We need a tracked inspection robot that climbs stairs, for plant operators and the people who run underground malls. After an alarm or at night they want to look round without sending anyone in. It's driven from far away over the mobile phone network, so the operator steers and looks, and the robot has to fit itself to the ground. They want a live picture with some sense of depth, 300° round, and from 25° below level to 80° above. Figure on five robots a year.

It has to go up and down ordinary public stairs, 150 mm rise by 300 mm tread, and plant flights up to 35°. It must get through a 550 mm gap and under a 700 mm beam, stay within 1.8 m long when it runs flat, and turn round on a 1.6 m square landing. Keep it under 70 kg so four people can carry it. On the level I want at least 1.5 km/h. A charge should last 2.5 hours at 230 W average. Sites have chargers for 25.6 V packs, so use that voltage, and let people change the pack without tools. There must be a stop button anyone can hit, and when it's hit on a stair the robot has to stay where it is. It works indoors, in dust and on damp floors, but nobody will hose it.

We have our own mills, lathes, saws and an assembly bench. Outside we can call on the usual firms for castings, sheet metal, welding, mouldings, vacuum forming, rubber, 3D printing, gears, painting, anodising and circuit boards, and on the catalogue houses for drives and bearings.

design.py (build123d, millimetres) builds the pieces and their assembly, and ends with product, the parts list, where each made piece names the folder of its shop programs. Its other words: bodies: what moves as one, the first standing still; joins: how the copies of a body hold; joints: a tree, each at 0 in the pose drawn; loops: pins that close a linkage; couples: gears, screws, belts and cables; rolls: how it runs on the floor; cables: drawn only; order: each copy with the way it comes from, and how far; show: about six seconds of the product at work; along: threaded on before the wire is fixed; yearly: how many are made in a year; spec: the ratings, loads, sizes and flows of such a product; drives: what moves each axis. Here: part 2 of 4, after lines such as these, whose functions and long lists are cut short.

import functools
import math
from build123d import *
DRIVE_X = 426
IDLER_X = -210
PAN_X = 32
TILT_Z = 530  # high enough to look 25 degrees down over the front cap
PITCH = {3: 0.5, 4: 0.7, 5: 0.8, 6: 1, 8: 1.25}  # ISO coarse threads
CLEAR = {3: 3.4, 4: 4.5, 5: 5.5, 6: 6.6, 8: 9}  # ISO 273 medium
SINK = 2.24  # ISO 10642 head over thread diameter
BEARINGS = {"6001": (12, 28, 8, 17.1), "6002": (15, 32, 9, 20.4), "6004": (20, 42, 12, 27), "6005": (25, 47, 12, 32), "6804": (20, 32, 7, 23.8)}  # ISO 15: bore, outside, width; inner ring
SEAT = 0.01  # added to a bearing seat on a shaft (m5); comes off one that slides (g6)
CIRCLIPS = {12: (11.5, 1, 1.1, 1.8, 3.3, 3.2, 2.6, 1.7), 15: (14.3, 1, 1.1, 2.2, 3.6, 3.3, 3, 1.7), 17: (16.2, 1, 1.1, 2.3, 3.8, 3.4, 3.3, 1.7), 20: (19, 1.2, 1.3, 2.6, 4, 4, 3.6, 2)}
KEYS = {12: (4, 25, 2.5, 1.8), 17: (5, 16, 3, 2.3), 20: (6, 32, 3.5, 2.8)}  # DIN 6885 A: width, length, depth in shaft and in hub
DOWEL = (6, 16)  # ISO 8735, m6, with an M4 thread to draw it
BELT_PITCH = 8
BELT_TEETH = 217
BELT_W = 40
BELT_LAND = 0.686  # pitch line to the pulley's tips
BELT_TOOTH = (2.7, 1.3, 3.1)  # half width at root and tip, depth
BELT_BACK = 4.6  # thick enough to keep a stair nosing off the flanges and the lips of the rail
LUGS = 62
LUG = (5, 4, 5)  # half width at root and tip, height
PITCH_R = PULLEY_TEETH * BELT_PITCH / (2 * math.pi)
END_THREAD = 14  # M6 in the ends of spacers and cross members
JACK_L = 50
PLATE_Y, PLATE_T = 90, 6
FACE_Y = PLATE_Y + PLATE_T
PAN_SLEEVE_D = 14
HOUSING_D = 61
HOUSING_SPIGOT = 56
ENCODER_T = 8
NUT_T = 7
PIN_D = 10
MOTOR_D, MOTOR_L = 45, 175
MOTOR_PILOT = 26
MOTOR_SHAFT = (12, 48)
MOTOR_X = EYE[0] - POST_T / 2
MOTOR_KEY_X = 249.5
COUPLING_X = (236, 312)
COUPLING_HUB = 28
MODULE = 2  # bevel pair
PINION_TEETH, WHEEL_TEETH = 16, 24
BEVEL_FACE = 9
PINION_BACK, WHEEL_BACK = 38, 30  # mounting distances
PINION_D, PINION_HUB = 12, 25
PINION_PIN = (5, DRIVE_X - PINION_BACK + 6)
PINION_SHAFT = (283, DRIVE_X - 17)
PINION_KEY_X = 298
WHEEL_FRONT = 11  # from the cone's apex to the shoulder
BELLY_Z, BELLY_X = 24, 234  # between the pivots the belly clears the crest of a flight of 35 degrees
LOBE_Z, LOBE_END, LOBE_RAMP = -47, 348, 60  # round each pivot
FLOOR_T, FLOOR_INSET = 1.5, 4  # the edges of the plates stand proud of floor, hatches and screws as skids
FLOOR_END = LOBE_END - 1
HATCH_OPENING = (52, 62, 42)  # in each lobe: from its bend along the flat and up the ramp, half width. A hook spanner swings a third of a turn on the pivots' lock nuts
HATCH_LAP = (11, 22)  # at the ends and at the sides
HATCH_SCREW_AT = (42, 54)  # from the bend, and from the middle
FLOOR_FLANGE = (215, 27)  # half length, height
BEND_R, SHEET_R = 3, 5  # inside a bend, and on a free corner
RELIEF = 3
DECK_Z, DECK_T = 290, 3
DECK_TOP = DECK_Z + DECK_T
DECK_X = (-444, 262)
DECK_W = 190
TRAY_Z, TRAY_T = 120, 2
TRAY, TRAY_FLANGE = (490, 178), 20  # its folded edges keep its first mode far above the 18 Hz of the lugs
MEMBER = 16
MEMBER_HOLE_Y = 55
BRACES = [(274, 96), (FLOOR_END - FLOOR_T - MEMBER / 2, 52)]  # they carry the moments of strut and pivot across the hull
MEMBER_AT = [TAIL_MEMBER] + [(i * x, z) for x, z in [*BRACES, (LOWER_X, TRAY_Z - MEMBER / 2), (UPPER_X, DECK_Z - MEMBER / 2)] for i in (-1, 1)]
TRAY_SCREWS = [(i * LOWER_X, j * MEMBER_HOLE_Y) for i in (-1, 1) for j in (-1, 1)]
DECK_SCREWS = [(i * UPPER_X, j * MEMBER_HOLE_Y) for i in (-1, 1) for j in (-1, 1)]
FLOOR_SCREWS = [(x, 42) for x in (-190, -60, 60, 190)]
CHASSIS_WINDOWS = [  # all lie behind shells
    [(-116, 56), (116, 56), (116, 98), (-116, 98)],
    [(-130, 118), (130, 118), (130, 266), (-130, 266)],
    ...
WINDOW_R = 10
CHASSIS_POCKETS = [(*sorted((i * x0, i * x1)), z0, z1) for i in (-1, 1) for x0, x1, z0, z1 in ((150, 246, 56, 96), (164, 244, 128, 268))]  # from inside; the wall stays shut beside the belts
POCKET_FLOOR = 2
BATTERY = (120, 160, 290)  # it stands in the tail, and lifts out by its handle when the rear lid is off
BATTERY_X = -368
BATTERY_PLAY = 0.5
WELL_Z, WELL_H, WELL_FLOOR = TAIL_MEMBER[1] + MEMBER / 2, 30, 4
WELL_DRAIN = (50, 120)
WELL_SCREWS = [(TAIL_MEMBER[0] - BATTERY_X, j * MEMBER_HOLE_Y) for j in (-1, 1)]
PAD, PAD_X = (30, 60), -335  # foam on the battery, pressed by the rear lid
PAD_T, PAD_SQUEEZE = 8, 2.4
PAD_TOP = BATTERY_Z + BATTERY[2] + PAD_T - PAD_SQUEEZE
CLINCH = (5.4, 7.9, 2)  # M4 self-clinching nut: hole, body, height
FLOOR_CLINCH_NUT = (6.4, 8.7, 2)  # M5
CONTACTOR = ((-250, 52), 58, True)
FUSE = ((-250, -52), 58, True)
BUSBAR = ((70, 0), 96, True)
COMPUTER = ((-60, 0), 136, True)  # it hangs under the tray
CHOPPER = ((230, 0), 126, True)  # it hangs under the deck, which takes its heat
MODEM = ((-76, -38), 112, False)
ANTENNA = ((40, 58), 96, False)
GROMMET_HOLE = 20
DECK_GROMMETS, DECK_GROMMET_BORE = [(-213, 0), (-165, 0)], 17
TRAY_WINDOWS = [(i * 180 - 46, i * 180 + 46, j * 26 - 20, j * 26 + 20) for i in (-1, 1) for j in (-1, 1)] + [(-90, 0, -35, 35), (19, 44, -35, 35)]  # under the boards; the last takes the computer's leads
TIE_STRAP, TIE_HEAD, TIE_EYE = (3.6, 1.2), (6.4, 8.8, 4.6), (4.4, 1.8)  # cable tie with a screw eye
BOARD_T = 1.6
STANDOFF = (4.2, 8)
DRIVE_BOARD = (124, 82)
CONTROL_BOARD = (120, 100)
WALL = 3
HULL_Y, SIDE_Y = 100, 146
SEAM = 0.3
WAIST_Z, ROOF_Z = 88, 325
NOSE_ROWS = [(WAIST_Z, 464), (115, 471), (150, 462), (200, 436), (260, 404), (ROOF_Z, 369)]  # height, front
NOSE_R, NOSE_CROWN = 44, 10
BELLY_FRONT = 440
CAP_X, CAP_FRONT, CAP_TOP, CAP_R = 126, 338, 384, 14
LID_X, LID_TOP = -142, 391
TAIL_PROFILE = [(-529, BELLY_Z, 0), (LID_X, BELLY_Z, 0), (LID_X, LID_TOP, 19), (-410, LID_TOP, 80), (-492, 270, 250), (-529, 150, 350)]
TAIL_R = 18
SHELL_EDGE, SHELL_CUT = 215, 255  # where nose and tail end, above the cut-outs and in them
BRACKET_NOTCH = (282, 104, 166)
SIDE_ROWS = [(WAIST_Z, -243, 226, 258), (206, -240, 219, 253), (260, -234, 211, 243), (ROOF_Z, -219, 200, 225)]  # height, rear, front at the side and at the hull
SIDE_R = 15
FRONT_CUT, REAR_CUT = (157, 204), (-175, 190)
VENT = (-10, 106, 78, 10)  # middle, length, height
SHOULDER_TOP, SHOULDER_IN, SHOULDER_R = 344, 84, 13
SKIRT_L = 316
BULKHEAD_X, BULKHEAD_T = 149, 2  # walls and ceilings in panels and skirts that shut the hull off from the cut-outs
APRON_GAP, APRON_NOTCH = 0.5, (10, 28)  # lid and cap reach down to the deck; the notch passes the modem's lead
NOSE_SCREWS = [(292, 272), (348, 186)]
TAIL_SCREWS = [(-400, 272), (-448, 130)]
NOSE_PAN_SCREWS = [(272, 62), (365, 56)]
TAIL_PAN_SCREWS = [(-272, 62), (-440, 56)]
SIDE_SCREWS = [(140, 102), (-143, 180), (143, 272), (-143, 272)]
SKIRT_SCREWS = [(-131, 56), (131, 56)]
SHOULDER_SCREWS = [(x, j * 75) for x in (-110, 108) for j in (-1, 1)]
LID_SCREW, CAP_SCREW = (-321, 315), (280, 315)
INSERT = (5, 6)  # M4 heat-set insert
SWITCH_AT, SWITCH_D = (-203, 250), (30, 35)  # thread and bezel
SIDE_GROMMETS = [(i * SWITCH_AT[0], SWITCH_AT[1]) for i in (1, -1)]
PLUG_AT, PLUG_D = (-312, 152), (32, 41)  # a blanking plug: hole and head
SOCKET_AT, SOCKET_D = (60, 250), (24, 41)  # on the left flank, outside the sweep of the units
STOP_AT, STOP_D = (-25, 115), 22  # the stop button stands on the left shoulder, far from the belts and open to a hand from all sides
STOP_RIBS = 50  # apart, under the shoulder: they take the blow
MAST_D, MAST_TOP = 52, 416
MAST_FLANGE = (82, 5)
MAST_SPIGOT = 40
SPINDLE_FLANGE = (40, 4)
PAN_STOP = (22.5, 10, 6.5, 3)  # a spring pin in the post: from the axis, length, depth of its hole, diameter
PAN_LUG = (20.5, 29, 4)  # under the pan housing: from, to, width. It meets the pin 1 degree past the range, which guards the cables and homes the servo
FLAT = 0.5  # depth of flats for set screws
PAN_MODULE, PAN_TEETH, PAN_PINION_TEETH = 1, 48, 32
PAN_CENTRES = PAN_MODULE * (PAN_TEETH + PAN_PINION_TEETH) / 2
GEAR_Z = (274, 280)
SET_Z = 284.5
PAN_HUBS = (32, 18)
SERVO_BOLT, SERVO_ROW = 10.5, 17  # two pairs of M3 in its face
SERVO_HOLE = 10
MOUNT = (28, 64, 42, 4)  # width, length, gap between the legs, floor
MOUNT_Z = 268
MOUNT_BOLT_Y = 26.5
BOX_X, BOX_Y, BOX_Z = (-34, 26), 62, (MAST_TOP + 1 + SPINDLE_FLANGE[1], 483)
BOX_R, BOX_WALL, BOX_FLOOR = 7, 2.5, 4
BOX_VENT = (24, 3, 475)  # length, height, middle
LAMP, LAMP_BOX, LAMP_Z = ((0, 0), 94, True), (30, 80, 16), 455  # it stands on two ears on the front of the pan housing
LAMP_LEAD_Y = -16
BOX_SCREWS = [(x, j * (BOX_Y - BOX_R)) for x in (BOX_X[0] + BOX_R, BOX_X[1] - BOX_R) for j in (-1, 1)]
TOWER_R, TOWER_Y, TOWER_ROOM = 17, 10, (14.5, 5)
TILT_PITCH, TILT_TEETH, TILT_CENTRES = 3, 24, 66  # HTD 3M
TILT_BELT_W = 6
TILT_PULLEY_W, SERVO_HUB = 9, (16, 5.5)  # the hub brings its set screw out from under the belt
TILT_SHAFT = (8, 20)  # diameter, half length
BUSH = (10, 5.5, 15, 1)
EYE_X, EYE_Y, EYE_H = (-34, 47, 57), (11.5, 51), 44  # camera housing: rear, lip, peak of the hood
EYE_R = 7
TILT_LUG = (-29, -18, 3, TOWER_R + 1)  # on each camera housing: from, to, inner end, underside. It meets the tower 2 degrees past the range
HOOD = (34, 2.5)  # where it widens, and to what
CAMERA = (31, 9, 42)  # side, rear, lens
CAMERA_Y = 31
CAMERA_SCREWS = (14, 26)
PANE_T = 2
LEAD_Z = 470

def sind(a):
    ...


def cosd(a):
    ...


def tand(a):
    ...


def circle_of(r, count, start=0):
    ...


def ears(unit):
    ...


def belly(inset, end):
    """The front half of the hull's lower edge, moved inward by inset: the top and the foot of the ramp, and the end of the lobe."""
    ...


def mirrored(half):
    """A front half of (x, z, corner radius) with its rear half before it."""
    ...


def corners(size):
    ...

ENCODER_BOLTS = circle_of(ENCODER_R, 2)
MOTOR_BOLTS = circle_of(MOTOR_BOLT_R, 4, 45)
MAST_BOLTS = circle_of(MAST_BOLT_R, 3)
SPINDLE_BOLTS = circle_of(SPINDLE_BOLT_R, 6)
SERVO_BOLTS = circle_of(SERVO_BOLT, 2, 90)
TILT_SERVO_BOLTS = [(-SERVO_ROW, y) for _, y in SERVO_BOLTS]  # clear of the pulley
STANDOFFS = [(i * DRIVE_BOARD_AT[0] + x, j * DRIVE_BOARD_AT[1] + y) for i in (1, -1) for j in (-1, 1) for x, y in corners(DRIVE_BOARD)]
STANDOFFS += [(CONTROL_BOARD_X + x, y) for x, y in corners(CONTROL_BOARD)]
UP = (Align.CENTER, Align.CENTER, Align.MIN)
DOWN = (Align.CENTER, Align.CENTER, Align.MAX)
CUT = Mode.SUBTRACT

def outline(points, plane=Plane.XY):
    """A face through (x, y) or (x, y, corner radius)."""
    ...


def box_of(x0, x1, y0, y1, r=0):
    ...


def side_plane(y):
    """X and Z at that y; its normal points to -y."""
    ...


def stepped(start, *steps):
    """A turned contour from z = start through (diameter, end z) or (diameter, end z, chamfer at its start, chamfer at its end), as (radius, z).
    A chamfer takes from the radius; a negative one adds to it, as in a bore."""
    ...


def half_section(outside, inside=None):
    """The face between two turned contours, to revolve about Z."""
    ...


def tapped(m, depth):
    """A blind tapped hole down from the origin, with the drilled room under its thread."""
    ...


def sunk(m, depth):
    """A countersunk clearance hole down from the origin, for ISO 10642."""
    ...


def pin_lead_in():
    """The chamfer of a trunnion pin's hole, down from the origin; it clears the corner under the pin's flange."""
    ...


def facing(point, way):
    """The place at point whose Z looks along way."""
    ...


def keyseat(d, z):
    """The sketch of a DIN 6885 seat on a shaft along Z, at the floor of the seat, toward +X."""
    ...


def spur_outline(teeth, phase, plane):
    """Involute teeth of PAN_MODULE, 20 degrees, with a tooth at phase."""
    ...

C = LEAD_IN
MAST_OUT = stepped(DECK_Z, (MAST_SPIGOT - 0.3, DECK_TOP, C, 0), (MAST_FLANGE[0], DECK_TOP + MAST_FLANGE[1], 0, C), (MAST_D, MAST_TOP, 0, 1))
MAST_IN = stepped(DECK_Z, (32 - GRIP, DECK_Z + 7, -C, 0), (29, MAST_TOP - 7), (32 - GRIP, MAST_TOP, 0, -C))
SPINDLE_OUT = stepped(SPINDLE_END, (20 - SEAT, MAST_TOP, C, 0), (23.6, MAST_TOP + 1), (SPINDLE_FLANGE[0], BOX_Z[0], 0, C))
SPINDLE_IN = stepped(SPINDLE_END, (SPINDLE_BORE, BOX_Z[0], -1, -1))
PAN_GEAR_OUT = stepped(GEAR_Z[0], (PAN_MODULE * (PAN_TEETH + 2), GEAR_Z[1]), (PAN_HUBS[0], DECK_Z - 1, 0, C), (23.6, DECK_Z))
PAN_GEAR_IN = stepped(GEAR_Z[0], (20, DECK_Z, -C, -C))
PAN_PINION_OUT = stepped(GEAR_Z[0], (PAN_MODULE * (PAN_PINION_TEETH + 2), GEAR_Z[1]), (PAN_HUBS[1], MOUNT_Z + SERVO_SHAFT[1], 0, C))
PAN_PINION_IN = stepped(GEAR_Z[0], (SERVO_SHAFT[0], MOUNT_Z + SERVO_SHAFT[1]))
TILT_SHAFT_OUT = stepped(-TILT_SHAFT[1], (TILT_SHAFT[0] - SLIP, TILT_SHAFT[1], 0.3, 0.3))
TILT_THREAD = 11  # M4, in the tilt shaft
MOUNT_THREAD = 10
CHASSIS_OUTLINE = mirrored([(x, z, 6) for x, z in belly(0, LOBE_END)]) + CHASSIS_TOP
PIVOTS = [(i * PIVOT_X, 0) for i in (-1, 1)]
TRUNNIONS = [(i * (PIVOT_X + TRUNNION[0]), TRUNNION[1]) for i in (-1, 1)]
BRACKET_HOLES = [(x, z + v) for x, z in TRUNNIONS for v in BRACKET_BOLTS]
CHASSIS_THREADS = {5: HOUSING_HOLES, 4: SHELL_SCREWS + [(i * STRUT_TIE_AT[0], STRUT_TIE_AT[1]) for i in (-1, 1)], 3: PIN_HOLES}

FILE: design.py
@functools.cache
def make_right_chassis_plate():
    """X forward, Y up, its outer face on top."""
    with BuildPart() as plate:
        extrude(outline(CHASSIS_OUTLINE), PLATE_T)
        for window in CHASSIS_WINDOWS:
            extrude(outline([(x, z, WINDOW_R) for x, z in window]), PLATE_T, mode=CUT)
        for pocket in CHASSIS_POCKETS:
            extrude(outline(box_of(*pocket, WINDOW_R)), PLATE_T - POCKET_FLOOR, mode=CUT)
        for d, spots in ((HOUSING_SPIGOT, PIVOTS), (PIN_D, TRUNNIONS), *CHASSIS_THREADS.items(), (CLEAR[5], FLOOR_SCREWS), (CLEAR[6], BRACKET_HOLES), (GROMMET_HOLE, SIDE_GROMMETS)):
            with Locations(*spots):
                Cylinder(d / 2, PLATE_T, align=UP, mode=CUT)
        with Locations(*((x, z, PLATE_T) for x, z in MEMBER_AT)):
            add(sunk(6, PLATE_T), mode=CUT)
        with Locations(*(facing((x, z, 0), (0, 0, -1)) for x, z in TRUNNIONS)):
            add(pin_lead_in(), mode=CUT)
    return plate.part


def make_left_chassis_plate():
    with BuildPart() as plate:
        add(mirror(make_right_chassis_plate(), Plane.XY.offset(PLATE_T / 2), mode=Mode.PRIVATE))
    return plate.part


def make_cross_member():
    with BuildPart() as member:
        Box(MEMBER, 2 * PLATE_Y, MEMBER)
        with Locations(*(facing((0, j * PLATE_Y, 0), (0, j, 0)) for j in (-1, 1))):
            add(tapped(6, END_THREAD), mode=CUT)
        with Locations((0, -MEMBER_HOLE_Y), (0, MEMBER_HOLE_Y)):
            Cylinder(4 / 2, MEMBER, mode=CUT)  # M4
    return member.part


def channel(half, high, t):
    """A U of sheet, half wide and high outside, standing on 0."""
    return [(-half, high), (-half, 0, BEND_R + t), (half, 0, BEND_R + t), (half, high), (half - t, high), (half - t, t, BEND_R), (t - half, t, BEND_R), (t - half, high)]


FLOOR_W = PLATE_Y - 0.5  # half width between the plates
FLOOR_Z = BELLY_Z + FLOOR_INSET
FLOOR_TOP = BRACES[1][1] + MEMBER / 2
RELIEF_Y = PLATE_Y - BEND_R - FLOOR_T - 2
LOBE_FOOT = belly(FLOOR_INSET, FLOOR_END)[1]
HATCHES = [Rot(0, 0, turn) * Pos(LOBE_FOOT[0], 0, LOBE_FOOT[1]) for turn in (0, 180)]  # at the bend of each lobe, X outward
LOBE_FACES = [Rot(180, 0, 0), Rot(0, LOBE_RAMP + 180, 0)]  # the flat and the ramp: X away from that bend, Z out of the hull
HATCH_HOLES = [face * Pos(HATCH_SCREW_AT[0], j * HATCH_SCREW_AT[1]) for face in LOBE_FACES for j in (-1, 1)]
HATCH_SCREWS = [hatch * hole for hatch in HATCHES for hole in HATCH_HOLES]


def make_floor_tray():
    """It shuts the hull from below, dips under the pivots and is screwed to the braces; each lobe has an opening for the lock nuts."""
    half, high = FLOOR_FLANGE
    small, large = BEND_R, BEND_R + FLOOR_T
    under, over = ([(*p, r) for p, r in zip(belly(FLOOR_INSET + t, FLOOR_END - t), radii)] + [(FLOOR_END - t, FLOOR_TOP, 0)]
                   for t, radii in ((0, (small, large, large)), (FLOOR_T, (large, small, small))))
    *reaches, wide = HATCH_OPENING
    with BuildPart() as tray:
        extrude(outline(mirrored(under) + mirrored(over)[::-1], Plane.XZ), FLOOR_W, both=True)
        with Locations((0, -PLATE_Y, FLOOR_Z), (0, PLATE_Y, FLOOR_Z)):
            Box(2 * (half + RELIEF), 2 * (PLATE_Y - RELIEF_Y), FLOOR_T, align=UP, mode=CUT)
        extrude(outline([(y, FLOOR_Z + z, *r) for y, z, *r in channel(PLATE_Y, high, FLOOR_T)], Plane.YZ), half, both=True)
        with Locations(*((x, 0, z) for x, z in FLOOR_SCREWS)):
            Cylinder(FLOOR_CLINCH_NUT[0] / 2, 2 * PLATE_Y, rotation=(90, 0, 0), mode=CUT)
        with Locations(*floor_ends()):
            Cylinder(CLEAR[4] / 2, FLOOR_T, align=DOWN, mode=CUT)
        for hatch in HATCHES:
            for face, reach in zip(LOBE_FACES, reaches):
                extrude(outline([(0, -wide), (reach, -wide, WINDOW_R), (reach, wide, WINDOW_R), (0, wide)], Plane(hatch * face)), -large, mode=CUT)
        with Locations(*HATCH_SCREWS):
            Cylinder(CLINCH[0] / 2, FLOOR_T, align=DOWN, mode=CUT)
    return tray.part


HATCH_LEGS, HATCH_W = [reach + HATCH_LAP[0] for reach in HATCH_OPENING[:2]], HATCH_OPENING[2] + HATCH_LAP[1]


def make_pivot_hatch():
    """It laps the opening in a lobe from outside. About the lobe's bend."""
    (flat, ramp), t = HATCH_LEGS, FLOOR_T
    x, z = -ramp * cosd(LOBE_RAMP), ramp * sind(LOBE_RAMP)
    section = [(flat, 0), (0, 0, BEND_R), (x, z), (x - t * sind(LOBE_RAMP), z - t * cosd(LOBE_RAMP)), (-t * tand(LOBE_RAMP / 2), -t, BEND_R + t), (flat, -t)]
    with BuildPart() as hatch:
        extrude(outline(section, Plane.XZ), HATCH_W, both=True)
        fillet(hatch.edges().group_by(SortBy.LENGTH)[0], SHEET_R)
        with Locations(*HATCH_HOLES):
            Cylinder(CLEAR[4] / 2, t, align=UP, mode=CUT)
    return hatch.part


def floor_ends():
    """The places of the screws in the floor's two ends, looking outward."""
    return [facing((i * FLOOR_END, j * MEMBER_HOLE_Y, BRACES[1][1]), (i, 0, 0)) for i in (-1, 1) for j in (-1, 1)]


def battery_room(more=0):
    """The battery's plan with its play, and more all round."""
    x, y = (size / 2 + BATTERY_PLAY + more for size in BATTERY[:2])
    return -x, x, -y, y, 3 + more


def make_battery_well():
    with BuildPart() as well:
        extrude(outline(box_of(*battery_room(WALL))), WELL_H)
        extrude(outline(box_of(*battery_room()), Plane.XY.offset(WELL_FLOOR)), WELL_H, mode=CUT)
        chamfer(well.faces().sort_by(Axis.Z)[-1].inner_wires()[0].edges(), WALL / 2)
        extrude(outline(box_of(*(j * size / 2 for size in WELL_DRAIN for j in (-1, 1)), WINDOW_R)), WELL_FLOOR, mode=CUT)
        with Locations(*((x, y, WELL_FLOOR) for x, y in WELL_SCREWS)):
            add(sunk(4, WELL_FLOOR), mode=CUT)
    return well.part


def make_battery_pad():
    with BuildPart() as pad:
        extrude(outline(box_of(-PAD[0] / 2, PAD[0] / 2, -PAD[1] / 2, PAD[1] / 2, 5)), PAD_T)
    return pad.part


def make_electronics_tray():
    with BuildPart() as tray:
        extrude(outline(channel(TRAY[1] / 2, TRAY_FLANGE, TRAY_T), Plane.YZ), TRAY[0] / 2, both=True)
        fillet(tray.edges().filter_by(Axis.Y).group_by(Axis.Z)[-1], SHEET_R)
        for window in TRAY_WINDOWS:
            extrude(outline(box_of(*window, WINDOW_R)), TRAY_T, mode=CUT)
        for d, spots in ((STANDOFF[0], STANDOFFS), (CLEAR[4], TRAY_SCREWS), (CLINCH[0], ears(BUSBAR) + ears(COMPUTER))):
            with Locations(*spots):
                Cylinder(d / 2, TRAY_T, align=UP, mode=CUT)
    return tray.part


DECK_FEET = ears(CONTACTOR) + ears(FUSE) + ears(MODEM) + ears(ANTENNA)
DECK_NUTS = [(PAN_X + x, y) for x, y in MAST_BOLTS] + SHOULDER_SCREWS + DECK_FEET
MOUNT_SCREWS = [(PAN_X - PAN_CENTRES, j * MOUNT_BOLT_Y) for j in (-1, 1)]


def make_upper_deck():
    with BuildPart() as deck:
        extrude(outline(box_of(*DECK_X, -DECK_W / 2, DECK_W / 2, 8)), DECK_T)
        extrude(outline(box_of(*battery_room(BATTERY_PLAY)), Plane((BATTERY_X, 0, 0))), DECK_T, mode=CUT)
        for d, spots in ((MAST_SPIGOT, [(PAN_X, 0)]), (GROMMET_HOLE, DECK_GROMMETS), (CLEAR[4], DECK_SCREWS + MOUNT_SCREWS), (CLINCH[0], DECK_NUTS + ears(CHOPPER))):
            with Locations(*spots):
                Cylinder(d / 2, DECK_T, align=UP, mode=CUT)
    return deck.part


def bare_board(size):
    with BuildPart() as board:
        extrude(outline(box_of(-size[0] / 2, size[0] / 2, -size[1] / 2, size[1] / 2)), BOARD_T)
        with Locations(*corners(size)):
            Cylinder(3.2 / 2, BOARD_T, align=UP, mode=CUT)
    return board.part


def make_drive_board():
    return bare_board(DRIVE_BOARD)


def make_control_board():
    return bare_board(CONTROL_BOARD)


# ================================================================ shells, in body coordinates
def nose_plan(z, front, inset=0, rear=CAP_X, rear_r=CAP_R + 2):
    """The hull's outline at height z: straight flanks, round corners and a crowned front."""
    y, tip = HULL_Y - inset, front - inset
    with BuildSketch(Plane.XY.offset(z)) as plan:
        with BuildLine():
            Polyline((tip - NOSE_CROWN, y), (rear + inset, y), (rear + inset, -y), (tip - NOSE_CROWN, -y))
            ThreePointArc((tip - NOSE_CROWN, -y), (tip, 0), (tip - NOSE_CROWN, y))
        make_face()
        fillet(plan.vertices().group_by(Axis.X)[-1], NOSE_R - inset)
        fillet(plan.vertices().group_by(Axis.X)[0], rear_r - inset)
    return plan.sketch.face()


def tail_body(inset):
    """Tail pan, tail shell and rear lid as one form."""
    with BuildPart() as body:
        with BuildSketch(Plane.XZ):
            add(outline(TAIL_PROFILE))
            if inset:
                offset(amount=-inset, kind=Kind.INTERSECTION)
        extrude(amount=HULL_Y - inset, both=True)
        rims = [e for e in body.edges() if abs(abs(e.center().Y) - HULL_Y + inset) < 0.01 and e.center().Z > BELLY_Z + inset + 1]
        fillet(rims, TAIL_R - inset)
    return body.part


def flanks(spots, y=HULL_Y):
    """Places on both flanks, looking outward."""
    return [facing((x, j * y, z), (0, j, 0)) for x, z in spots for j in (-1, 1)]


def across(points):
    """A sketch in the middle plane, to cut or keep across the whole width."""
    return outline(points, Plane.XZ)


def make_nose_shell():
    x, low, high = BRACKET_NOTCH
    with BuildPart() as shell:
        loft([nose_plan(z, front) for z, front in NOSE_ROWS])
        loft([nose_plan(z, front - 0.5, WALL) for z, front in NOSE_ROWS], mode=CUT)
        behind = [(0, 0), (SHELL_CUT, 0), (SHELL_CUT, low), (x, low, 4), (x, high, 4), (SHELL_CUT, high), (SHELL_CUT, FRONT_CUT[1] + 10, 8), (SHELL_EDGE, FRONT_CUT[1] + 10), (SHELL_EDGE, LID_TOP), (0, LID_TOP)]
        extrude(across(behind), SIDE_Y, both=True, mode=CUT)
        with Locations(*flanks(NOSE_SCREWS, FACE_Y)):
            Cylinder(8, 2, align=UP)  # pads that bear on the chassis
        with Locations(*flanks(NOSE_SCREWS + [CAP_SCREW])):
            add(sunk(4, 5), mode=CUT)
    return shell.part


def make_tail_shell():
    x = -BRACKET_NOTCH[0]
    with BuildPart() as shell:
        add(tail_body(0))
        add(tail_body(WALL), mode=CUT)
        kept = [(-600, WAIST_Z), (x, WAIST_Z), (x, REAR_CUT[1] + 4, 8), (-SHELL_EDGE, REAR_CUT[1] + 4), (-SHELL_EDGE, ROOF_Z), (-600, ROOF_Z)]
        extrude(across(kept), SIDE_Y, both=True, mode=Mode.INTERSECT)
        with Locations(*flanks(TAIL_SCREWS, FACE_Y)):
            Cylinder(8, 2, align=UP)
        with Locations(*flanks(TAIL_SCREWS)):
            add(sunk(4, 5), mode=CUT)
        with Locations(*flanks([LID_SCREW])):
            Cylinder(CLEAR[4] / 2, 2 * WALL + 1, mode=CUT)
        with Locations(flanks([PLUG_AT])[0]):
            Cylinder(PLUG_D[0] / 2, 2 * WALL + 1, mode=CUT)
    return shell.part


def tongue(x, y):
    """A tongue that reaches from a roof piece down into the shell under it, at the flank y."""
    j = math.copysign(1, y)
    inner = HULL_Y - WALL - SEAM
    rows = [(inner - 8, ROOF_Z - 17), (inner - 1, ROOF_Z - 17), (inner, ROOF_Z - 16), (inner, ROOF_Z + 0.5), (HULL_Y - 1, ROOF_Z + 0.5), (HULL_Y - 1, ROOF_Z + 22), (inner - 8, ROOF_Z + 10)]
    return outline([(j * u, z) for u, z in rows], Plane.YZ.offset(x))


TONGUE_Y = HULL_Y - WALL - SEAM


def apron(x):
    """The wall that runs on from a roof piece down to the deck; its rear face lies at x."""
    return outline(box_of(SEAM - SHOULDER_IN, SHOULDER_IN - SEAM, DECK_TOP + APRON_GAP, ROOF_Z + 2), Plane.YZ.offset(x))


def make_rear_lid():
    wide, high = APRON_NOTCH
    with BuildPart() as lid:
        add(tail_body(0))
        add(tail_body(WALL), mode=CUT)
        split(bisect_by=Plane.XY.offset(ROOF_Z))
        extrude(apron(LID_X - WALL), WALL)
        extrude(outline(box_of(MODEM[0][1] - wide / 2, MODEM[0][1] + wide / 2, DECK_Z - wide, DECK_TOP + high, wide / 2), Plane.YZ.offset(LID_X - WALL)), WALL, mode=CUT)
        with Locations((PAD_X, 0, PAD_TOP)):  # a stirrup that holds the battery down through the pad
            Box(*PAD, LID_TOP - 1 - PAD_TOP, align=UP)
        with Locations((PAD_X, 0, PAD_TOP + WALL)):
            Box(PAD[0], PAD[1] - 2 * WALL, LID_TOP - PAD_TOP - 2 * WALL, align=UP, mode=CUT)
        for x in (LID_SCREW[0], -400, -240):
            for j in (-1, 1):
                extrude(tongue(x, j), 9 if x == LID_SCREW[0] else 4, both=True)
        with Locations(*flanks([LID_SCREW], TONGUE_Y)):
            Cylinder(INSERT[0] / 2, 8, align=DOWN, mode=CUT)
    return lid.part


def cap_body(inset):
    with BuildPart() as body:
        loft([nose_plan(ROOF_Z - inset / 3, NOSE_ROWS[-1][1], inset), nose_plan(CAP_TOP - inset, CAP_FRONT, inset, CAP_X + 4)], ruled=True)
        fillet(body.faces().sort_by(Axis.Z)[-1].edges(), CAP_R - inset)
    return body.part


def make_front_cap():
    with BuildPart() as cap:
        add(cap_body(0))
        add(cap_body(WALL), mode=CUT)
        extrude(apron(CAP_X + 0.5), WALL - 0.5)
        for x in (CAP_SCREW[0], 230):
            for j in (-1, 1):
                extrude(tongue(x, j), 9 if x == CAP_SCREW[0] else 4, both=True)
        with Locations(*flanks([CAP_SCREW], TONGUE_Y)):
            Cylinder(INSERT[0] / 2, 8, align=DOWN, mode=CUT)
    return cap.part


def pan_opening(j):
    """The part of a belly pan that the chassis takes up; j is 1 at the nose and -1 at the tail."""
    return outline(box_of(0, j * (LOBE_END + 1), -FACE_Y - 1, FACE_Y + 1), Plane.XY.offset(BELLY_Z - 1))


def make_nose_pan():
    top = NOSE_ROWS[0][1] - 2
    with BuildPart() as pan:
        loft([nose_plan(BELLY_Z, BELLY_FRONT), nose_plan(WAIST_Z - SEAM, top)], ruled=True)
        loft([nose_plan(BELLY_Z + WALL, BELLY_FRONT + 1, WALL), nose_plan(WAIST_Z, top, WALL)], ruled=True, mode=CUT)
        split(bisect_by=Plane.YZ.offset(SHELL_CUT))
        extrude(pan_opening(1), WALL + 2, mode=CUT)
        with Locations(*flanks(NOSE_PAN_SCREWS, FACE_Y)):
            Cylinder(8, 2, align=UP)
        with Locations(*flanks(NOSE_PAN_SCREWS)):
            add(sunk(4, 5), mode=CUT)
    return pan.part


def make_tail_pan():
    with BuildPart() as pan:
        add(tail_body(0))
        add(tail_body(WALL), mode=CUT)
        extrude(across(box_of(-600, -SHELL_CUT, 0, WAIST_Z - SEAM)), SIDE_Y, both=True, mode=Mode.INTERSECT)
        extrude(pan_opening(-1), WALL + 2, mode=CUT)
        with Locations(*flanks(TAIL_PAN_SCREWS, FACE_Y)):
            Cylinder(8, 2, align=UP)
        with Locations(*flanks(TAIL_PAN_SCREWS)):
            add(sunk(4, 5), mode=CUT)
    return pan.part


def side_plan(z, rear, front, root, inset=0, y=SIDE_Y):
    """The bulge of the left flank at height z, run on into the hull."""
    lean = (root - front) / (SIDE_Y - HULL_Y)
    front -= inset * math.hypot(1, lean) - inset * lean
    y, deep, r = y - inset, HULL_Y - 40, SIDE_R - inset
    return outline([(rear + inset, deep, r), (front + lean * (y - deep), deep, r), (front, y, r), (rear + inset, y, r)], Plane.XY.offset(z))


def left_flank(spots, y):
    return [facing((x, y, z), (0, 1, 0)) for x, z in spots]


def bulkheads(low, high, r=0):
    """The middle sections of the two walls between chassis and left flank."""
    y0, y1 = FACE_Y + SEAM, SIDE_Y - 1
    return [outline([(y0, low), (y1, low, r), (y1, high), (y0, high)], Plane.YZ.offset(i * (BULKHEAD_X + BULKHEAD_T / 2))) for i in (-1, 1)]


@functools.cache
def side_panel_body():
    """The left panel."""
    x, z, length, high = VENT
    ceilings = lambda end, y0, y1: [outline(box_of(*sorted((i * (BULKHEAD_X + 1), i * end)), y0, y1), Plane.XY.offset(DECK_Z - BULKHEAD_T)) for i in (-1, 1)]
    with BuildPart() as room:
        loft([side_plan(*row, WALL) for row in SIDE_ROWS])
        for ceiling in ceilings(400, 0, SIDE_Y):
            extrude(ceiling, BULKHEAD_T, mode=CUT)
    with BuildPart() as panel:
        loft([side_plan(*row) for row in SIDE_ROWS])
        add(room.part, mode=CUT)
        split(bisect_by=side_plane(HULL_Y + SEAM), keep=Keep.BOTTOM)
        for ceiling in ceilings(SHELL_EDGE - SEAM, FACE_Y + SEAM, HULL_Y + 1):
            extrude(ceiling, BULKHEAD_T)
        extrude(across(box_of(FRONT_CUT[0], 400, 0, FRONT_CUT[1], 8)), SIDE_Y + 1, both=True, mode=CUT)
        extrude(across(box_of(-400, REAR_CUT[0], 0, REAR_CUT[1], 8)), SIDE_Y + 1, both=True, mode=CUT)
        extrude(across(box_of(x - length / 2, x + length / 2, z - high / 2, z + high / 2, 3)), SIDE_Y + 1, both=True, mode=CUT)
        for wall in bulkheads(WAIST_Z, ROOF_Z):
            extrude(wall, BULKHEAD_T / 2, both=True)
        with Locations(*left_flank(SIDE_SCREWS, FACE_Y)):
            Cone(5.5, 7, SIDE_Y - FACE_Y - 1, align=UP)  # bosses that stand on the chassis
        with Locations(*left_flank(SIDE_SCREWS, SIDE_Y)):
            add(sunk(4, SIDE_Y - FACE_Y), mode=CUT)
    return panel.part


def make_left_side_panel():
    with BuildPart() as panel:
        add(side_panel_body())
        with Locations(*left_flank([SOCKET_AT], SIDE_Y)):
            Cylinder((SOCKET_D[0] + 0.5) / 2, 2 * WALL + 1, mode=CUT)
    return panel.part


def make_right_side_panel():
    with BuildPart() as panel:
        add(mirror(side_panel_body(), Plane.XZ, mode=Mode.PRIVATE))
        with Locations(flanks([SWITCH_AT], SIDE_Y)[0]):
            Cylinder((SWITCH_D[0] + 0.5) / 2, 2 * WALL + 1, mode=CUT)
    return panel.part


def shoulder_body(inset):
    _, rear, front, root = SIDE_ROWS[-1]
    with BuildPart() as body:
        loft([side_plan(ROOF_Z + SEAM - inset / 3, rear, front, root, inset), side_plan(SHOULDER_TOP - inset, rear + 6, front - 4, root - 4, inset, SIDE_Y - 1)], ruled=True)
        fillet(body.faces().sort_by(Axis.Z)[-1].edges(), SHOULDER_R - inset)
    return body.part


@functools.cache
def shoulder_shell():
    """The left shoulder."""
    x0, x1, y = LID_X + 1, CAP_X - 1, HULL_Y + SEAM
    with BuildPart() as shoulder:
        add(shoulder_body(0))
        add(shoulder_body(WALL), mode=CUT)
        kept = [(-300, y), (x0, y), (x0, SHOULDER_IN), (x1, SHOULDER_IN), (x1, y), (300, y), (300, 200), (-300, 200)]
        extrude(outline(kept), LID_TOP, mode=Mode.INTERSECT)
        extrude(outline(box_of(x0, x1, SHOULDER_IN, SHOULDER_IN + WALL), Plane.XY.offset(DECK_TOP)), SHOULDER_TOP - 1 - DECK_TOP)  # the wall of the roof opening
        feet = [(x, v, DECK_TOP) for x, v in SHOULDER_SCREWS if v > 0]
        for x, v, z in feet:
            extrude(outline(box_of(x - 8, x + 8, v - 6, SHOULDER_IN + 1), Plane.XY.offset(z)), WALL)
        with Locations(*feet):
            Cylinder(CLEAR[4] / 2, WALL, align=UP, mode=CUT)
    return shoulder.part


def make_left_shoulder():
    y0, y1, low, high = SHOULDER_IN + 1, SIDE_Y - WALL + 0.5, ROOF_Z + SEAM, SHOULDER_TOP - WALL / 2
    with BuildPart() as shoulder:
        add(shoulder_shell())
        for i in (-1, 1):
            extrude(outline([(y0, low), (y1, low), (y1, high, SHOULDER_R - 2), (y0, high)], Plane.YZ.offset(STOP_AT[0] + i * STOP_RIBS / 2)), WALL / 2, both=True)
        with Locations((*STOP_AT, SHOULDER_TOP)):
            Cylinder((STOP_D + 0.3) / 2, 2 * WALL + 1, mode=CUT)
    return shoulder.part


def make_right_shoulder():
    with BuildPart() as shoulder:
        add(mirror(shoulder_shell(), Plane.XZ, mode=Mode.PRIVATE))
    return shoulder.part


def make_side_skirt():
    """The left one; turned round it is the right one."""
    section = [(FACE_Y + SEAM, BELLY_Z), (SIDE_Y, BELLY_Z, 12), (SIDE_Y, WAIST_Z - SEAM), (SIDE_Y - WALL, WAIST_Z - SEAM), (SIDE_Y - WALL, BELLY_Z + WALL, 12 - WALL), (FACE_Y + SEAM, BELLY_Z + WALL)]
    with BuildPart() as skirt:
        extrude(outline(section, Plane.YZ), SKIRT_L / 2, both=True)
        for wall in bulkheads(BELLY_Z + 1, WAIST_Z - SEAM, 11):
            extrude(wall, BULKHEAD_T / 2, both=True)
        with Locations(*left_flank(SKIRT_SCREWS, FACE_Y)):
            Cone(5.5, 7, SIDE_Y - FACE_Y - 1, align=UP)
        with Locations(*left_flank(SKIRT_SCREWS, SIDE_Y)):
            add(sunk(4, SIDE_Y - FACE_Y), mode=CUT)
    return skirt.part


# ================================================================ camera mast, about the pan axis
def make_camera_post():
    with BuildPart() as post:
        revolve(half_section(MAST_OUT, MAST_IN), Axis.Z)
        with Locations(*((x, y, DECK_TOP) for x, y in MAST_BOLTS)):
            Cylinder(CLEAR[4] / 2, MAST_FLANGE[1], align=UP, mode=CUT)
        with Locations((PAN_STOP[0], 0, MAST_TOP - PAN_STOP[2])):
            Cylinder(PAN_STOP[3] / 2, PAN_STOP[2], align=UP, mode=CUT)
            Cone(0, PAN_STOP[3] / 2, 0.3 * PAN_STOP[3], align=DOWN, mode=CUT)
    return post.part


SET_FLAT = 8  # length of a flat under a set screw


def make_pan_spindle():
    with BuildPart() as spindle:
        revolve(half_section(SPINDLE_OUT, SPINDLE_IN), Axis.Z)
        with Locations(*((x, y, BOX_Z[0]) for x, y in SPINDLE_BOLTS)):
            Cylinder(3 / 2, SPINDLE_FLANGE[1], align=DOWN, mode=CUT)  # M3
        with Locations((10, 0, SET_Z)):
            Box(2 * FLAT, 20, SET_FLAT, mode=CUT)
    return spindle.part


def spur_gear(outside, inside, teeth, phase):
    with BuildPart() as gear:
        revolve(half_section([(min(r, outside[0][0] - 3), z) for r, z in outside], inside), Axis.Z)
        extrude(spur_outline(teeth, phase, Plane.XY.offset(GEAR_Z[0])), GEAR_Z[1] - GEAR_Z[0])
        revolve(half_section(inside), Axis.Z, mode=CUT)
        with Locations(facing((0, 0, SET_Z), (1, 0, 0))):
            Cylinder(4 / 2, PAN_HUBS[0], align=UP, mode=CUT)  # M4, for the set screw
    return gear.part


def make_pan_gear():
    return spur_gear(PAN_GEAR_OUT, PAN_GEAR_IN, PAN_TEETH, 0)

def make_pan_pinion():
    return spur_gear(PAN_PINION_OUT, PAN_PINION_IN, PAN_PINION_TEETH, 180 / PAN_PINION_TEETH)


def make_servo_mount():
    """A bridge under the deck, about the pan servo's shaft."""
    wide, length, gap, floor = MOUNT
    with BuildPart() as mount:
        extrude(outline(box_of(-wide / 2, wide / 2, -length / 2, length / 2, 3), Plane.XY.offset(MOUNT_Z)), DECK_Z - MOUNT_Z)
        with Locations((0, 0, MOUNT_Z + floor)):
            Box(wide, gap, DECK_Z - MOUNT_Z, align=UP, mode=CUT)
            Cylinder(SERVO_HOLE / 2, floor, align=DOWN, mode=CUT)
            with Locations(*SERVO_BOLTS):
                add(sunk(3, floor), mode=CUT)
        with Locations(*((0, y, DECK_Z) for _, y in MOUNT_SCREWS)):
            add(tapped(4, MOUNT_THREAD), mode=CUT)
    return mount.part


def make_pan_housing():
    x0, x1 = BOX_X
    with BuildPart() as housing:
        extrude(outline(box_of(x0, x1, -BOX_Y, BOX_Y, BOX_R), Plane.XY.offset(BOX_Z[0])), BOX_Z[1] - BOX_Z[0])
        fillet(housing.faces().sort_by(Axis.Z)[0].edges(), 3)
        extrude(outline(box_of(-PAN_LUG[1], -PAN_LUG[0], -PAN_LUG[2] / 2, PAN_LUG[2] / 2), Plane.XY.offset(BOX_Z[0])), -SPINDLE_FLANGE[1])
        w = BOX_WALL
        extrude(outline(box_of(x0 + w, x1 - w, w - BOX_Y, BOX_Y - w, BOX_R - w), Plane.XY.offset(BOX_Z[0] + BOX_FLOOR)), BOX_Z[1] - BOX_Z[0], mode=CUT)
        with Locations(*((x, y, BOX_Z[1]) for x, y in BOX_SCREWS)):
            Cylinder(BOX_R - 2, 16, align=DOWN)
            Cylinder(4 / 2, 8, align=DOWN, mode=CUT)  # for M3 heat-set inserts
        with Locations((0, 0, BOX_Z[0])):
            Cylinder(PAN_SLEEVE_D / 2 + 1, BOX_FLOOR, align=UP, mode=CUT)
            with Locations(*SPINDLE_BOLTS):
                Cylinder(CLEAR[3] / 2, BOX_FLOOR, align=UP, mode=CUT)
        with Locations(*(facing((x0, j * CAMERA_Y, LEAD_Z), (1, 0, 0)) for j in (-1, 1))):
            Cylinder(3, 2 * w + 1, mode=CUT)  # the cameras' leads
        with Locations(*(facing((x1, y, LAMP_Z), (1, 0, 0)) for _, y in ears(LAMP))):
            Cylinder(BOX_R - 2, 8, align=DOWN)
            Cylinder(INSERT[0] / 2, 8, align=DOWN, mode=CUT)  # for the lamp's heat-set inserts
        with Locations(facing((x1, LAMP_LEAD_Y, LAMP_Z), (1, 0, 0))):
            Cylinder(2.5, 2 * w + 1, mode=CUT)  # the lamp's lead
        with BuildSketch(Plane.XZ):
            with Locations(((x0 + x1) / 2, BOX_VENT[2])):
                SlotOverall(*BOX_VENT[:2])
        extrude(amount=BOX_Y, both=True, mode=CUT)
    return housing.part


SERVO_Z = TILT_Z - TILT_CENTRES


def make_tilt_tower():
    """The pan housing's lid, with the tower for the tilt shaft above it and the servo's wall below."""
    x0, x1 = BOX_X
    room_r, room_y = TOWER_ROOM
    arch = lambda r, low: across([(-r, low), (r, low), (r, TILT_Z + r, r), (-r, TILT_Z + r, r)])
    with BuildPart() as tower:
        extrude(outline(box_of(x0, x1, -BOX_Y, BOX_Y, BOX_R), Plane.XY.offset(BOX_Z[1])), WALL)
        chamfer(tower.faces().sort_by(Axis.Z)[-1].edges(), 1)
        extrude(arch(TOWER_R, BOX_Z[1] + 1), TOWER_Y, both=True)
        extrude(outline(box_of(-TOWER_R, TOWER_R, SERVO_Z - SERVO_ROW - 6, BOX_Z[1] + 1, 3), side_plane(TOWER_Y)), TOWER_Y - room_y)
        extrude(arch(room_r, BOX_Z[1] - 1), room_y, both=True, mode=CUT)
        with Locations(facing((0, 0, TILT_Z), (0, 1, 0))):
            Cylinder(BUSH[0] / 2, 2 * TOWER_Y, mode=CUT)
        with Locations(facing((0, room_y, SERVO_Z), (0, 1, 0))):
            Cylinder(SERVO_HOLE / 2, TOWER_Y, align=UP, mode=CUT)
        with Locations(*(facing((x, room_y, SERVO_Z + z), (0, -1, 0)) for z, x in TILT_SERVO_BOLTS)):
            add(sunk(3, TOWER_Y), mode=CUT)
        with Locations(*((x, y, BOX_Z[1]) for x, y in BOX_SCREWS)):
            Cylinder(CLEAR[3] / 2, WALL, align=UP, mode=CUT)
    return tower.part


TILT_FLAT = TILT_SHAFT[0] / 2 - 1  # from the axis to the flats at the shaft's ends
TILT_FLAT_Y = 12


def make_tilt_shaft():
    """Along Z; its flats face +X."""
    half = TILT_SHAFT[1]
    with BuildPart() as shaft:
        revolve(half_section(TILT_SHAFT_OUT), Axis.Z)
        with Locations(*(facing((0, 0, j * half), (0, 0, j)) for j in (-1, 1))):
            add(tapped(4, TILT_THREAD), mode=CUT)
        for x, z0, z1 in ((TILT_FLAT, -half, -TILT_FLAT_Y), (TILT_FLAT, TILT_FLAT_Y, half), (TILT_SHAFT[0] / 2 - FLAT, -3, 3)):
            extrude(across(box_of(x, 10, z0, z1)), 10, both=True, mode=CUT)
    return shaft.part


PANE = (HOOD[1] + 2.5, EYE_Y[1] - 2.5, EYE_H / 2 - 2.5, EYE_R - 2.5)  # the recess in the hood
CAMERA_FLOOR = -CAMERA[0] / 2
EYE_SCREW_Y = EYE_Y[1] - 4
HUB_PLAY = 0.15  # round the shaft; the hub screw clamps the housing


@functools.cache
def make_left_camera_housing():
    """About the tilt axis, looking along X."""
    rear, lip, peak = EYE_X
    h, room = EYE_H / 2, CAMERA[0] / 2 + 0.5
    section = lambda x, y0, y1, z0, z1, r: outline(box_of(y0, y1, z0, z1, r), Plane.YZ.offset(x))
    with BuildPart() as housing:
        extrude(section(rear, *EYE_Y, -h, h, EYE_R), HOOD[0] - rear)
        fillet(housing.faces().sort_by(Axis.X)[0].edges(), 5)
        extrude(section(TILT_LUG[0], TILT_LUG[2], EYE_Y[0] + EYE_R, TILT_LUG[3], h, 0), TILT_LUG[1] - TILT_LUG[0])
        extrude(section(HOOD[0], HOOD[1], EYE_Y[1], -h, h, EYE_R), peak - HOOD[0])
        extrude(across([(lip, -h), (peak + 1, -h), (peak + 1, h), (peak, h)]), EYE_Y[1], both=True, mode=CUT)  # the hood's slant
        extrude(section(CAMERA[2] + 1, PANE[0], PANE[1], -PANE[2], PANE[2], PANE[3]), peak, mode=CUT)
        extrude(section(rear + WALL, CAMERA_Y - room, CAMERA_Y + room, CAMERA_FLOOR, room, 1), peak - rear, mode=CUT)
        with Locations(facing((0, EYE_Y[0] + 1, 0), (0, 1, 0))):
            Cylinder(7, EYE_Y[1] - EYE_Y[0] - 2, align=UP)  # the hub
        with BuildSketch(side_plane(TILT_SHAFT[1])):
            Circle(TILT_SHAFT[0] / 2 + HUB_PLAY)
            with Locations((0, -TILT_FLAT - HUB_PLAY)):
                Rectangle(10, 2, align=(Align.CENTER, Align.MAX), mode=CUT)
        extrude(amount=TILT_SHAFT[1] - TILT_FLAT_Y - 0.5, mode=CUT)
        with Locations(facing((0, TILT_FLAT_Y + 0.5, 0), (0, 1, 0))):
            Cylinder(TILT_SHAFT[0] / 2 + HUB_PLAY, 3, align=DOWN, mode=CUT)
        with Locations(facing((0, EYE_SCREW_Y, 0), (0, 1, 0))):
            Cylinder(4, 5, align=UP, mode=CUT)
            Cylinder(CLEAR[4] / 2, EYE_SCREW_Y - TILT_FLAT_Y, align=DOWN, mode=CUT)
        with Locations(*(facing((x, CAMERA_Y, -h), (0, 0, -1)) for x in CAMERA_SCREWS)):
            add(sunk(3, 8), mode=CUT)
        with Locations(facing((rear, CAMERA_Y, 11), (1, 0, 0))):
            Cylinder(3, 2 * WALL + 1, mode=CUT)  # the lead
    return housing.part


def make_right_camera_housing():
    with BuildPart() as housing:
        add(mirror(make_left_camera_housing(), Plane.XZ, mode=Mode.PRIVATE))
    return housing.part


def make_camera_window():
    y0, y1, h, r = PANE
    with BuildPart() as window:
        extrude(outline(box_of((y0 - y1) / 2 + SEAM, (y1 - y0) / 2 - SEAM, SEAM - h, h - SEAM, r - SEAM)), PANE_T)
    return window.part


# ================================================================ bought parts
def hexagon(across_flats, z):
    return outline(circle_of(across_flats / 2 / cosd(30), 6), Plane.XY.offset(z))


def make_screw(kind, m, length):
    """ISO 4762 cap, ISO 7380 button, ISO 10642 countersunk or ISO 4026 set screw."""
    r, tip = m / 2, 0.6 * PITCH[m]
    shank = [(0, -length), (r - tip, -length), (r, tip - length)]
    key = {"ISO4762": {3: 2.5, 4: 3, 5: 4, 6: 5, 8: 6}, "ISO4026": {3: 1.5, 4: 2}}.get(kind, {3: 2, 4: 2.5, 5: 3, 6: 4})[m]
    if kind == "ISO4762":
        head = {3: 5.5, 4: 7, 5: 8.5, 6: 10, 8: 13}[m] / 2
        rows = [(r, 0), (head, 0), (head, 0.9 * m), (head - 0.1 * m, m), (0, m)]
    elif kind == "ISO7380":
        head = {3: 5.7, 4: 7.6, 5: 9.5, 6: 10.5}[m] / 2
        rows = [(r, 0), (head, 0), (head, 0.08 * m), (0.8 * head, 0.33 * m, 0.4 * m), (0.45 * head, 0.55 * m), (0, 0.55 * m)]
    elif kind == "ISO10642":
        rows = [(r, r - SINK * r), (SINK * r, 0), (0, 0)]
    else:
        rows = [(r, 0), (0, 0)]
    with BuildPart() as screw:
        revolve(outline(shank + rows, Plane.XZ), Axis.Z)
        extrude(hexagon(key, rows[-1][1]), -0.45 * m, mode=CUT)
    return screw.part


def make_hex_bolt():
    """ISO 4017 M8."""
    with BuildPart() as bolt:
        extrude(hexagon(13, 0), 5.3)
        Cylinder(4, JACK_L, align=DOWN)
    return bolt.part


def make_shoulder_screw():
    """ISO 7379 10 x 20; the shoulder ends on z = 0."""
    with BuildPart() as screw:
        revolve(half_section(stepped(-13, (8, -2.8, 0.75, 0), (6.25, 0), (PIN_D, 18, 0.3, 0), (9.4, 20), (16, 27, 0, 0.64))), Axis.Z)
        extrude(hexagon(5, 27), -4.2, mode=CUT)
    return screw.part


def make_thumb_screw():
    """DIN 653 M4 x 10."""
    with BuildPart() as screw:
        revolve(half_section(stepped(-10, (4, 0, 0.4, 0), (16, 3.5, 0.4, 0.6))), Axis.Z)
    return screw.part


def make_ring(bore, outside, high, z=0):
    """A shim, sleeve, insert or standoff."""
    with BuildPart() as ring:
        revolve(outline(box_of(bore / 2, outside / 2, z, z + high), Plane.XZ), Axis.Z)
    return ring.part


def make_bearing(size):
    """Its inner ring, and its outer ring with the seals."""
    bore, outside, wide, ring = BEARINGS[size]
    seal, corner = outside / 2 - 0.11 * (outside - bore), 0.3 if wide < 12 else 0.6
    with BuildPart() as inner:
        revolve(outline([(bore / 2, 0, corner), (ring / 2, 0), (ring / 2, wide), (bore / 2, wide, corner)], Plane.XZ), Axis.Z)
    with BuildPart() as outer:
        revolve(outline([(ring / 2 + 0.1, 0.3), (seal, 0.3), (seal, 0), (outside / 2, 0, corner), (outside / 2, wide, corner), (seal, wide), (seal, wide - 0.3), (ring / 2 + 0.1, wide - 0.3)], Plane.XZ), Axis.Z)
    return inner.part, outer.part


def make_clinch_nut(m, size):
    hole, body, high = size
    with BuildPart() as nut:
        revolve(half_section(stepped(-0.9, (hole, 0), (body, high)), stepped(-0.9, (m, high))), Axis.Z)
    return nut.part


def make_cable_tie(bundle):
    """Drawn round a bundle along Y; its screw eye seats toward -X."""
    wide, t = TIE_STRAP
    length, head_wide, high = TIE_HEAD
    hole, eye_t = TIE_EYE
    r = bundle / 2
    with BuildPart() as tie:
        with Locations((-r - t / 2, 0, -r - high / 2)):
            Box(length, head_wide, high)
            fillet(tie.edges().filter_by(Axis.Z), length / 5)
            fillet(tie.faces().sort_by(Axis.Z)[0].edges(), t / 3)
            Box(2 * t, wide + 0.6, high, mode=CUT)
            Box(t, wide, high)  # the tail, cut flush
        with BuildSketch(Plane.XZ):
            for radius, mode in ((r + t, Mode.ADD), (r, CUT)):
                Circle(radius, mode=mode)
                Rectangle(radius, radius, align=(Align.MAX, Align.MAX), mode=mode)
        extrude(amount=wide / 2, both=True)
        with BuildSketch(Plane((-r - t / 2 - length / 2, 0, -r - high - hole), (0, 1, 0), (1, 0, 0))):
            Circle(hole)
            Rectangle(1.4 * hole, hole + 1, align=(Align.CENTER, Align.MIN))
            Circle(hole / 2, mode=CUT)
        extrude(amount=eye_t)
    return tie.part


def make_key(d):
    """DIN 6885 A for a shaft of diameter d; it lies on z = 0, along X."""
    w, length, _, _ = KEYS[d]
    with BuildPart() as key:
        with BuildSketch():
            SlotOverall(length, w)
        extrude(amount=w)
        chamfer(key.faces().sort_by(Axis.Z)[0].edges() + key.faces().sort_by(Axis.Z)[-1].edges(), 0.2 if w < 5 else 0.3)
    return key.part


def make_dowel():
    """ISO 8735, down from its tapped end."""
    d, length = DOWEL
    with BuildPart() as dowel:
        revolve(half_section(stepped(-length, (d + SEAT, 0, 0.6, 0.3))), Axis.Z)
        add(tapped(4, 6), mode=CUT)
    return dowel.part


def make_spring_pin(d, length):
    """ISO 8752, down from z = 0."""
    wall = d / 5
    with BuildPart() as pin:
        Cylinder(d / 2, length, align=DOWN)
        chamfer(pin.edges().filter_by(GeomType.CIRCLE), 0.6, wall / 2)
        Cylinder(d / 2 - wall, length, align=DOWN, mode=CUT)
        with Locations((0, -d / 2, 0)):
            Box(0.36, d, length, align=DOWN, mode=CUT)
    return pin.part


def make_circlip(d):
    """DIN 471, sprung into its groove."""
    groove, thick, _, back, lug, wide, gap, hole = CIRCLIPS[d]
    r, apart = groove / 2, (gap + wide) / 2
    with BuildPart() as ring:
        with BuildSketch() as flat:
            with Locations((0, 0.2 * back)):
                Circle(r + 0.8 * back)
            with Locations((-apart, -0.6 * r), (apart, -0.6 * r)):
                Rectangle(wide, r + lug, align=(Align.CENTER, Align.MAX))
            Circle(r + lug, mode=Mode.INTERSECT)
            Circle(r, mode=CUT)
            Rectangle(gap, r + 2 * lug, align=(Align.CENTER, Align.MAX), mode=CUT)
            fillet(flat.vertices(), 0.15 * back)
            down = math.sqrt((r + lug - hole) ** 2 - apart**2)
            with Locations((-apart, -down), (apart, -down)):
                Circle(hole / 2, mode=CUT)
        extrude(amount=thick)
    return ring.part


def make_lock_nut():
    """KM 5."""
    with BuildPart() as nut:
        revolve(half_section([(19, 0), (19, NUT_T - 2), (16, NUT_T)], stepped(0, (25, NUT_T))), Axis.Z)
        with PolarLocations(19, 4):
            Box(4, 5, NUT_T, align=UP, mode=CUT)
    return nut.part


def make_encoder_stator():
    with BuildPart() as stator:
        revolve(half_section(stepped(0, (HOUSING_D + 1, ENCODER_T, 1, 0)), stepped(0, (41, ENCODER_T - 1), (48, ENCODER_T))), Axis.Z)
        with Locations(*ENCODER_BOLTS):
            Cylinder(CLEAR[3] / 2, ENCODER_T, align=UP, mode=CUT)
    return stator.part


def make_encoder_rotor():
    with BuildPart() as rotor:
        revolve(half_section(stepped(0, (40, ENCODER_T - 1.5), (31, ENCODER_T)), stepped(0, (25.02, ENCODER_T))), Axis.Z)
    return rotor.part


def belt_point(s, h, r, centres):
    """The point s along a belt's pitch line and h outside it, from the far side of the pulley at x = centres; the other is at the origin."""
    quarter = math.pi * r / 2
    s %= 4 * quarter + 2 * centres
    if s > 2 * quarter + centres:
        x, y = belt_point(4 * quarter + 2 * centres - s, h, r, centres)
        return x, -y
    if quarter < s < quarter + centres:
        return centres + quarter - s, r + h
    turn = (s if s <= quarter else s - centres) / r
    return (centres if s <= quarter else 0) + (r + h) * math.cos(turn), (r + h) * math.sin(turn)


def make_track_belt():
    """Round the idler at the origin and the drive pulley on +X."""
    at = lambda s, h: (*belt_point(s, h, PITCH_R, DRIVE_X - IDLER_X), -BELT_W / 2)
    root, tip, deep = BELT_TOOTH
    teeth = [at(k * BELT_PITCH + u, -BELT_LAND - h) for k in range(BELT_TEETH) for u, h in ((-root, 0), (-tip, deep), (tip, deep), (root, 0))]
    root, tip, high = LUG
    step = BELT_TEETH * BELT_PITCH / LUGS
    lugs = [at((k + 0.5) * step + u, BELT_BACK + h) for k in range(LUGS) for u, h in ((-root, 0), (-tip, high), (tip, high), (root, 0), (step / 2, 0))]
    with BuildPart() as belt:
        extrude(Face(Wire.make_polygon(lugs), [Wire.make_polygon(teeth)]), BELT_W, dir=(0, 0, 1))
    return belt.part


TILT_R = TILT_TEETH * TILT_PITCH / (2 * math.pi)
HUB_SET_Z = (TILT_PULLEY_W + SERVO_HUB[1]) / 2


def make_tilt_belt():
    count = TILT_TEETH + 2 * TILT_CENTRES // TILT_PITCH
    teeth = [(*belt_point(k * TILT_PITCH + u, -0.381 - h, TILT_R, TILT_CENTRES), -TILT_BELT_W / 2) for k in range(count) for u, h in ((-0.95, 0), (-0.4, 1.1), (0.4, 1.1), (0.95, 0))]
    back = outline(box_of(-TILT_R - 0.8, TILT_CENTRES + TILT_R + 0.8, -TILT_R - 0.8, TILT_R + 0.8, TILT_R + 0.8), Plane.XY.offset(-TILT_BELT_W / 2))
    with BuildPart() as belt:
        extrude(Face(back.outer_wire(), [Wire.make_polygon(teeth)]), TILT_BELT_W, dir=(0, 0, 1))
    return belt.part


def make_tilt_pulley(bore, phase, hub=False):
    """HTD 3M; its set screw lies along +X, in the hub if it has one."""
    r, half = TILT_R - 0.381, TILT_PULLEY_W / 2
    steps = [(26, 1 - half), (2 * r, half - 1), (26, half)] + [(SERVO_HUB[0], half + SERVO_HUB[1])] * hub
    with BuildPart() as pulley:
        revolve(half_section(stepped(-half, *steps), stepped(-half, (bore, steps[-1][1]))), Axis.Z)
        with Locations(*circle_of(r - 0.2, TILT_TEETH, phase)):
            Cylinder(1.05, TILT_PULLEY_W - 2, mode=CUT)
        with Locations(facing((0, 0, HUB_SET_Z * hub), (1, 0, 0))):
            Cylinder(3 / 2, 13, align=UP, mode=CUT)
    return pulley.part


def make_bush():
    """Its flange stands on z = 0."""
    d, length, flange, t = BUSH
    with BuildPart() as bush:
        revolve(half_section(stepped(t - length, (d, 0), (flange, t)), stepped(t - length, (TILT_SHAFT[0], t))), Axis.Z)
    return bush.part


def bevel_gear(teeth, mate, back, front, hub, bore, phase):
    """Straight bevel teeth round -Z, the cone's apex at the origin; a gap lies at phase."""
    cone = math.degrees(math.atan2(teeth, mate))
    length = MODULE * math.hypot(teeth, mate) / 2
    near = 1 - BEVEL_FACE / length
    at = lambda k, h: (k * (length * sind(cone) + h * cosd(cone)), k * (h * sind(cone) - length * cosd(cone)))  # k of the way out, h above the pitch cone
    heel, toe = at(1, -1.9 * MODULE), at(near, -1.4 * MODULE)
    pitch = MODULE * teeth / 2 / cosd(cone)  # of the spur gear that has the same teeth
    base = pitch * cosd(20)
    involute = lambda r: math.sqrt(max(r * r / base**2 - 1, 0)) - math.acos(min(base / r, 1))
    half = lambda r: (math.pi * MODULE / 4 + 0.05) / pitch - involute(pitch) + involute(r)
    flank = [(r * math.cos(half(r)) - pitch, r * math.sin(half(r))) for r in (pitch + f * MODULE for f in (-1.25, -0.55, 0, 0.55, 1.2))]
    gap = lambda k: Wire.make_polygon([(at(k, h)[0], k * y, at(k, h)[1]) for h, y in flank + [(h, -y) for h, y in flank[::-1]]])
    with BuildPart() as gear:
        revolve(outline([(bore / 2, -back), (hub / 2, -back), (hub / 2, heel[1]), heel, at(1, MODULE), at(near, MODULE), toe, (toe[0] - 0.5, -front), (bore / 2, -front)], Plane.XZ), Axis.Z)
        with PolarLocations(0, teeth, phase):
            add(Solid.make_loft([gap(1.05), gap(near - 0.05)], True), mode=CUT)
    return gear.part


def make_bevel_wheel():
    w, _, _, deep = KEYS[17]
    with BuildPart() as wheel:
        add(bevel_gear(WHEEL_TEETH, PINION_TEETH, WHEEL_BACK, WHEEL_FRONT, 34, 17, 0))
        extrude(outline(box_of(0, 17 / 2 + deep, -w / 2, w / 2)), -WHEEL_BACK, mode=CUT)
    return wheel.part


def make_bevel_pinion():
    with BuildPart() as pinion:
        add(bevel_gear(PINION_TEETH, WHEEL_TEETH, PINION_BACK, DRIVE_X - PINION_SHAFT[1], PINION_HUB, PINION_D, 180 / PINION_TEETH))
        with Locations((0, 0, PINION_PIN[1] - DRIVE_X)):
            Cylinder(PINION_PIN[0] / 2, PINION_HUB + 2, rotation=(0, 90, 0), mode=CUT)
    return pinion.part


def make_track_motor():
    """Encoder, brake, motor and planetary head; the face lies on z = 0."""
    with BuildPart() as motor:
        revolve(half_section(stepped(-MOTOR_L, (MOTOR_D - 4, 15 - MOTOR_L, 2, 0), (MOTOR_D - 2, 38 - MOTOR_L, 0.5, 0.5), (MOTOR_D, -60, 0.5, 0.5), (MOTOR_D - 3, -57), (MOTOR_D, 0, 0.5, 0.5), (MOTOR_PILOT - 0.02, 3, 0, 0.3))), Axis.Z)
        with Locations(*MOTOR_BOLTS):
            Cylinder(4 / 2, 12, align=DOWN, mode=CUT)
        Cylinder(MOTOR_SHAFT[0] / 2 + 0.05, 40, mode=CUT)
    return motor.part


def make_track_motor_shaft():
    d, length = MOTOR_SHAFT
    with BuildPart() as shaft:
        revolve(half_section(stepped(-19.9, (d, length, 0, C))), Axis.Z)
        extrude(keyseat(d, MOTOR_KEY_X - MOTOR_X), KEYS[d][0])  # its key
    return shaft.part


KEY_TOP = PINION_D / 2 - KEYS[PINION_D][2] + KEYS[PINION_D][0]
COUPLING_SCREWS = (MOTOR_KEY_X, PINION_KEY_X + 6)  # set screws on both keys


def make_slip_coupling():
    x0, x1 = COUPLING_X
    w, _, _, deep = KEYS[PINION_D]
    with BuildPart() as coupling:
        revolve(half_section(stepped(x0, (COUPLING_HUB, x0 + 28, 1, 0), (44, x1 - 23, 1, 1), (38, x1 - 15, 0, 1), (COUPLING_HUB, x1, 0, 1))), Axis.Z)
        for z0, z1 in ((x0, MOTOR_X + MOTOR_SHAFT[1] + 0.2), (PINION_SHAFT[0] - 0.2, x1)):
            with BuildSketch(Plane.XY.offset(z0)):
                Circle(PINION_D / 2)
                Rectangle(PINION_D / 2 + deep, w, align=(Align.MIN, Align.CENTER))
            extrude(amount=z1 - z0, mode=CUT)
        with Locations(*(facing((KEY_TOP, 0, z), (1, 0, 0)) for z in COUPLING_SCREWS)):
            Cylinder(3 / 2, COUPLING_HUB, align=UP, mode=CUT)
    return coupling.part
